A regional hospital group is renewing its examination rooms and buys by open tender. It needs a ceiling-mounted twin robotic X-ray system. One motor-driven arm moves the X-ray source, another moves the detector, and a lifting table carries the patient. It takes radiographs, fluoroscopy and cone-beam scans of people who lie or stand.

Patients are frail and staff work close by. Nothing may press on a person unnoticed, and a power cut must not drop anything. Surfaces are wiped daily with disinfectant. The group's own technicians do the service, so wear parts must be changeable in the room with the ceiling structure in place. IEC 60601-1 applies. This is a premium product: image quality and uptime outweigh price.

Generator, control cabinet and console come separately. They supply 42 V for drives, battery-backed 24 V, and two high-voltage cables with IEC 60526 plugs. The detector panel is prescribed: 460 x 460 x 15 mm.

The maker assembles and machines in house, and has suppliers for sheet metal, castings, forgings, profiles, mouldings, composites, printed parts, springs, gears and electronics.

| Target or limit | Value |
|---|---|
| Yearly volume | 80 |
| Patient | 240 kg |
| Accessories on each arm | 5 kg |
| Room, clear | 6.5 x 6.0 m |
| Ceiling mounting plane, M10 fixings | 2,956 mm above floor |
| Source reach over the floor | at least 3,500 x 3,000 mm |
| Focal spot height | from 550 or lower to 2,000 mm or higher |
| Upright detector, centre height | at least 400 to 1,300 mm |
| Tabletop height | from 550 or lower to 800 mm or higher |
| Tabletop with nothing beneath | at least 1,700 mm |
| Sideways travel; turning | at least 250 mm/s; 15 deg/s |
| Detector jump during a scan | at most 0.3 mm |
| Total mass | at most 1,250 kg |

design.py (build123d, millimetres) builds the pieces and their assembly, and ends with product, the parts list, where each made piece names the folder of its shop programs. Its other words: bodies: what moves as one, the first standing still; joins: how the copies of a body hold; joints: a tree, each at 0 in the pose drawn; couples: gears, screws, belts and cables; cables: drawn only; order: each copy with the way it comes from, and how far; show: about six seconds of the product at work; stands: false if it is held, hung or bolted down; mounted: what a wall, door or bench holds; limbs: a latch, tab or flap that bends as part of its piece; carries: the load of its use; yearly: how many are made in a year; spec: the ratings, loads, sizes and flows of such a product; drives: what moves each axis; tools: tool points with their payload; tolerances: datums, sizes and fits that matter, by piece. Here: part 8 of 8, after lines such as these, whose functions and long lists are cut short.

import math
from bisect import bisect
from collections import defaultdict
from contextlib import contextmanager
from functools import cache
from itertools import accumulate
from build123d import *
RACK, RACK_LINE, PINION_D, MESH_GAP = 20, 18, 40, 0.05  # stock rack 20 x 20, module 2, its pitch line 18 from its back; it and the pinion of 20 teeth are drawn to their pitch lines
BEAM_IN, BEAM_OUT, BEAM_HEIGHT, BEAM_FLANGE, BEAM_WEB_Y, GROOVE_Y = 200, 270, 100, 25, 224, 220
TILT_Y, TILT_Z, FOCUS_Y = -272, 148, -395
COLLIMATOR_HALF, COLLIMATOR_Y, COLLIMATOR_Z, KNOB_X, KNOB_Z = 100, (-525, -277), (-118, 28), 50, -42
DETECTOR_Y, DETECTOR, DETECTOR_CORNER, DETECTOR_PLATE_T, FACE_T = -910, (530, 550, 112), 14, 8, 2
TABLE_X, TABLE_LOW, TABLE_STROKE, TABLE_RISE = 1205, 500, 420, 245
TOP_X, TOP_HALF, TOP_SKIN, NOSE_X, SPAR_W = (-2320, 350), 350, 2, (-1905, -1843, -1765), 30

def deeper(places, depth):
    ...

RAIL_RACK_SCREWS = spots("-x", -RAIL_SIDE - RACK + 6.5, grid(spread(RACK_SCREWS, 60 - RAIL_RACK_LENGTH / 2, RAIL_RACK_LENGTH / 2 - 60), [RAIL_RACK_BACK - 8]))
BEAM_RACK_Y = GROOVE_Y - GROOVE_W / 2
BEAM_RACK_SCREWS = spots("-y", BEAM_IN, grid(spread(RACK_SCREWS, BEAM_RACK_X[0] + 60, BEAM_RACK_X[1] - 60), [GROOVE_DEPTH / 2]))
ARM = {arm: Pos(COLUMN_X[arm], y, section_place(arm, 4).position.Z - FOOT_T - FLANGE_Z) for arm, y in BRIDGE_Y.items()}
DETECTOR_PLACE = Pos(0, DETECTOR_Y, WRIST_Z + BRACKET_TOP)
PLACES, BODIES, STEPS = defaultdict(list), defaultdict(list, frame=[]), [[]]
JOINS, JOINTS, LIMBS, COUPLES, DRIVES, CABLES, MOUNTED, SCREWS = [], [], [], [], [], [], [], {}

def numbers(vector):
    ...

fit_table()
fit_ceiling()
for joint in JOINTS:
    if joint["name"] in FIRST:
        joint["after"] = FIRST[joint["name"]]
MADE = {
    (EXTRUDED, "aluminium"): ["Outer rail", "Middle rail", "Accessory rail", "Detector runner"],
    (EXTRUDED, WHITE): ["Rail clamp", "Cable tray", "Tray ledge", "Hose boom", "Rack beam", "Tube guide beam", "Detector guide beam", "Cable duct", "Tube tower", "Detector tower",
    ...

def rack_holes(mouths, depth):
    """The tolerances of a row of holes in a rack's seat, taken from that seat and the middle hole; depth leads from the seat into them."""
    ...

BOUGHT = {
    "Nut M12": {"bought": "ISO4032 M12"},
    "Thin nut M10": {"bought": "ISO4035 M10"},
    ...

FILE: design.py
# Electrics. The cabinet feeds the ceiling connector and the table's inlet, each line through a breaker of its own, with 42 V for the drives
# (each bridge 10 A, each carriage 17 A, the table 8 A), 24 V 6 A for sensors, logic and hand release, backed by a battery, a CAN bus, the stop loop and earth. All of it is safety extra-low voltage.
# On each interface board a 1 A fuse lies ahead of the sensors' 24 V. Every board's controller times the bus by a crystal.
# Each line's bus is closed by 120 ohms in the cabinet and at its far end: by the switch on its last interface board (tube tower, detector, table; open on the others), or in the bridge servo's plug.
# Each driver measures its motor's current and draws no more than is given here. The controller stops an axis that pulls 150 N more than weight and motion explain.
# Low-voltage leads are threaded through hoses, cable tubes and holes with bare ends, and get their plugs afterwards. Tray, bridges, decks, arms, detector and table each have an earth terminal.
#   Bridge servo (10 A; driver, brake and encoder built in): its own 8 mm cable from the connector. Its limit switch and its gap switch plug into it.
#   Carriage board: 12 mm trunk through both energy chains. Outlets behind fuses of 10, 10 and 7 A: lift servo (8 A), carriage servo (4 A), and the 9 mm arm cable (5 A), which runs on
#     inside the grey hoses. Sensor plug: two limit switches and the draw-wire encoder. The lift servo also releases the drum's brake (4 mm, 1 A), which closes without power, or when
#     the draw wire and the motor's encoder disagree; with the springs it holds the head without gears or motor, and so do the motor's brake and the springs without it. A link closes its stop plug.
#   Tower board: outlets to the swivel's and the tilt's driver boards (6 mm), and to the detector board or, back through the loop hose, to screen, collimator and proximity unit. Stop plug: the tower's
#     stop button. Sensor plug: its release button. Collision plug: the five mats under wrist and forearm or the one under the tube's arm and, by a 2 mm lead from the collimator, the two strips under that.
#     The handle's force sensor plugs into the screen.
#   Driver board: three phases to the stator (4 mm, 4.2 A, 6.4 A for a second, measured by two shunts), the brake's coil (2.5 mm, pulsed down to 24 V), and a read head at each ring.
#   Detector board: flat panel, exposure chamber and proximity unit on its outlets; four grips, their four buttons and four keys on the two sensor plugs; the strips, the barrel's mat, the face's foil
#     (an analogue input) and the grid's switch on the collision plug. A link closes its stop plug. The panel's images leave by a 2 mm fibre, the chamber's dose by the bus.
#   Table board: actuator (7 mm, 5 A), four kick switches on the sensor plugs, and two stop buttons on the stop plug.
#   Stop loop: only the four stop buttons lie in it, in series. When it opens, the cabinet cuts the 42 V, and all brakes close; the interface boards and the servos' logic live on from the 24 V.
#   Collision: strips and mats are break contacts on inputs of their own. When one opens, the drives keep their power, stop, and back off 20 mm; moves away from it and lowering the table stay free.
#     Both arms come down at 80 mm/s at most and stop in 1.3 mm (10 ms, then 6 m/s2), within a mat's 2. Less than 150 mm above the floor the detector arm is held to 50 mm/s, and stops in 0.7 mm.
#     No point of a tilting head comes down faster than 200 mm/s, which holds the detector's tilt to 16 deg/s downward; it stops in 5.3 mm, within a strip's 6.
#     The face's foil is ignored at a standstill and tared as a move starts; 30 N more than that count as a collision. So the arms can be aligned while a patient leans on the face.
#   Side guard: each head's proximity unit takes 24 V and the bus from its board's last outlet (4 mm, 0.1 A; in the detector that plug also links the stop loop), and reads its foils by
#     screened 2 mm leads. Its break contact (2 mm) has the collision plug's second input; strips and mats share the first. It is armed while its head moves automatically, and a map that
#     is learnt in the empty room takes table, floor and arms off its readings. A body within 120 mm of a foil slows the move to 50 mm/s; within 50 mm of a wall, knob or grip it opens the
#     contact, which counts as a collision, as do a broken lead and a touch of the tube's handle or screen. Within 300 mm of the patient's place, lying or standing, no point of a head, arm
#     or column moves sideways faster than 100 mm/s, and the travel servos' own drivers hold a push to 200 N; they keep their peak for braking.
#   Hand release: while a tower's release button is held, the 24 V open that arm's drum, lift, carriage and bridge brakes, with or without the 42 V; the springs carry all but 150 N of the head.
#   Tube: two high-voltage cables (75 kV each against earth, with earthed screens), a 7 mm cable for anode drive, thermal switch and fan, and its own earth. They run unbroken from the
#     generator to the housing, and keep their potted plugs: they are laid from the side into the open tray, the chains, the covers' notches, the split glands and the two-part hose.
product = {
    "name": "Twin robotic X-ray system",
    "yearly": 80,
    "pieces": {**{name: {"folder": name.lower().replace(" ", "_"), "material": material, "finish": finish} for (material, finish), names in MADE.items() for name in names}, **BOUGHT, **SCREWS},
    "bodies": dict(BODIES),
    "joins": JOINS,
    "joints": JOINTS,
    "limbs": LIMBS,
    "couples": COUPLES,
    "drives": DRIVES,
    "tools": [{"on": "Collimator-1", "at": numbers((ARM["tube"] * Pos(0, FOCUS_Y, COLLIMATOR_Z[0])).position), "payload_kg": 5},
              {"on": "Detector face-1", "at": numbers((ARM["detector"] * DETECTOR_PLACE * Pos(0, 0, DETECTOR[2])).position), "payload_kg": 5},
              {"on": "Top skin-1", "at": [TABLE_X + sum(TOP_X) / 2, 0, TABLE_LOW + TABLE_RISE], "payload_kg": 240}],
    "cables": CABLES,
    "order": STEPS[0],
    "show": [{"move": {"detector bridge": 320, "tube bridge": 30, "tube carriage": -410, "tube swivel": 90, "tube lift": -150}, "seconds": 1.2},
             {"move": {"tube carriage": -850, "detector carriage": -440, "table lift": 60}, "seconds": 1.3},
             {"move": {"detector bridge": 500, "detector swivel": -90, "tube bridge": -450}, "seconds": 1.2},
             {"move": {"detector lift": 1080, "tube lift": -605, "tube bridge": -900}, "seconds": 1.5},
             {"move": {"detector swivel": 0, "detector tilt": 90, "tube tilt": -90}, "seconds": 1.3}],
    "tolerances": {"Middle rail": rack_holes(deeper(RAIL_RACK_SCREWS, RACK - 6.5), 4), "Rack beam": rack_holes(deeper(BEAM_RACK_SCREWS, BEAM_RACK_Y - BEAM_IN), -3)},
    "carries": [{"on": ["Top skin-1"], "newtons": 2400}],
    "stands": False,
    "mounted": MOUNTED,
    "spec": {"grams": 1100000, "volts": 42},  # the mass is an estimate; the volts are the drives', the tube's 150 kV are left out
}
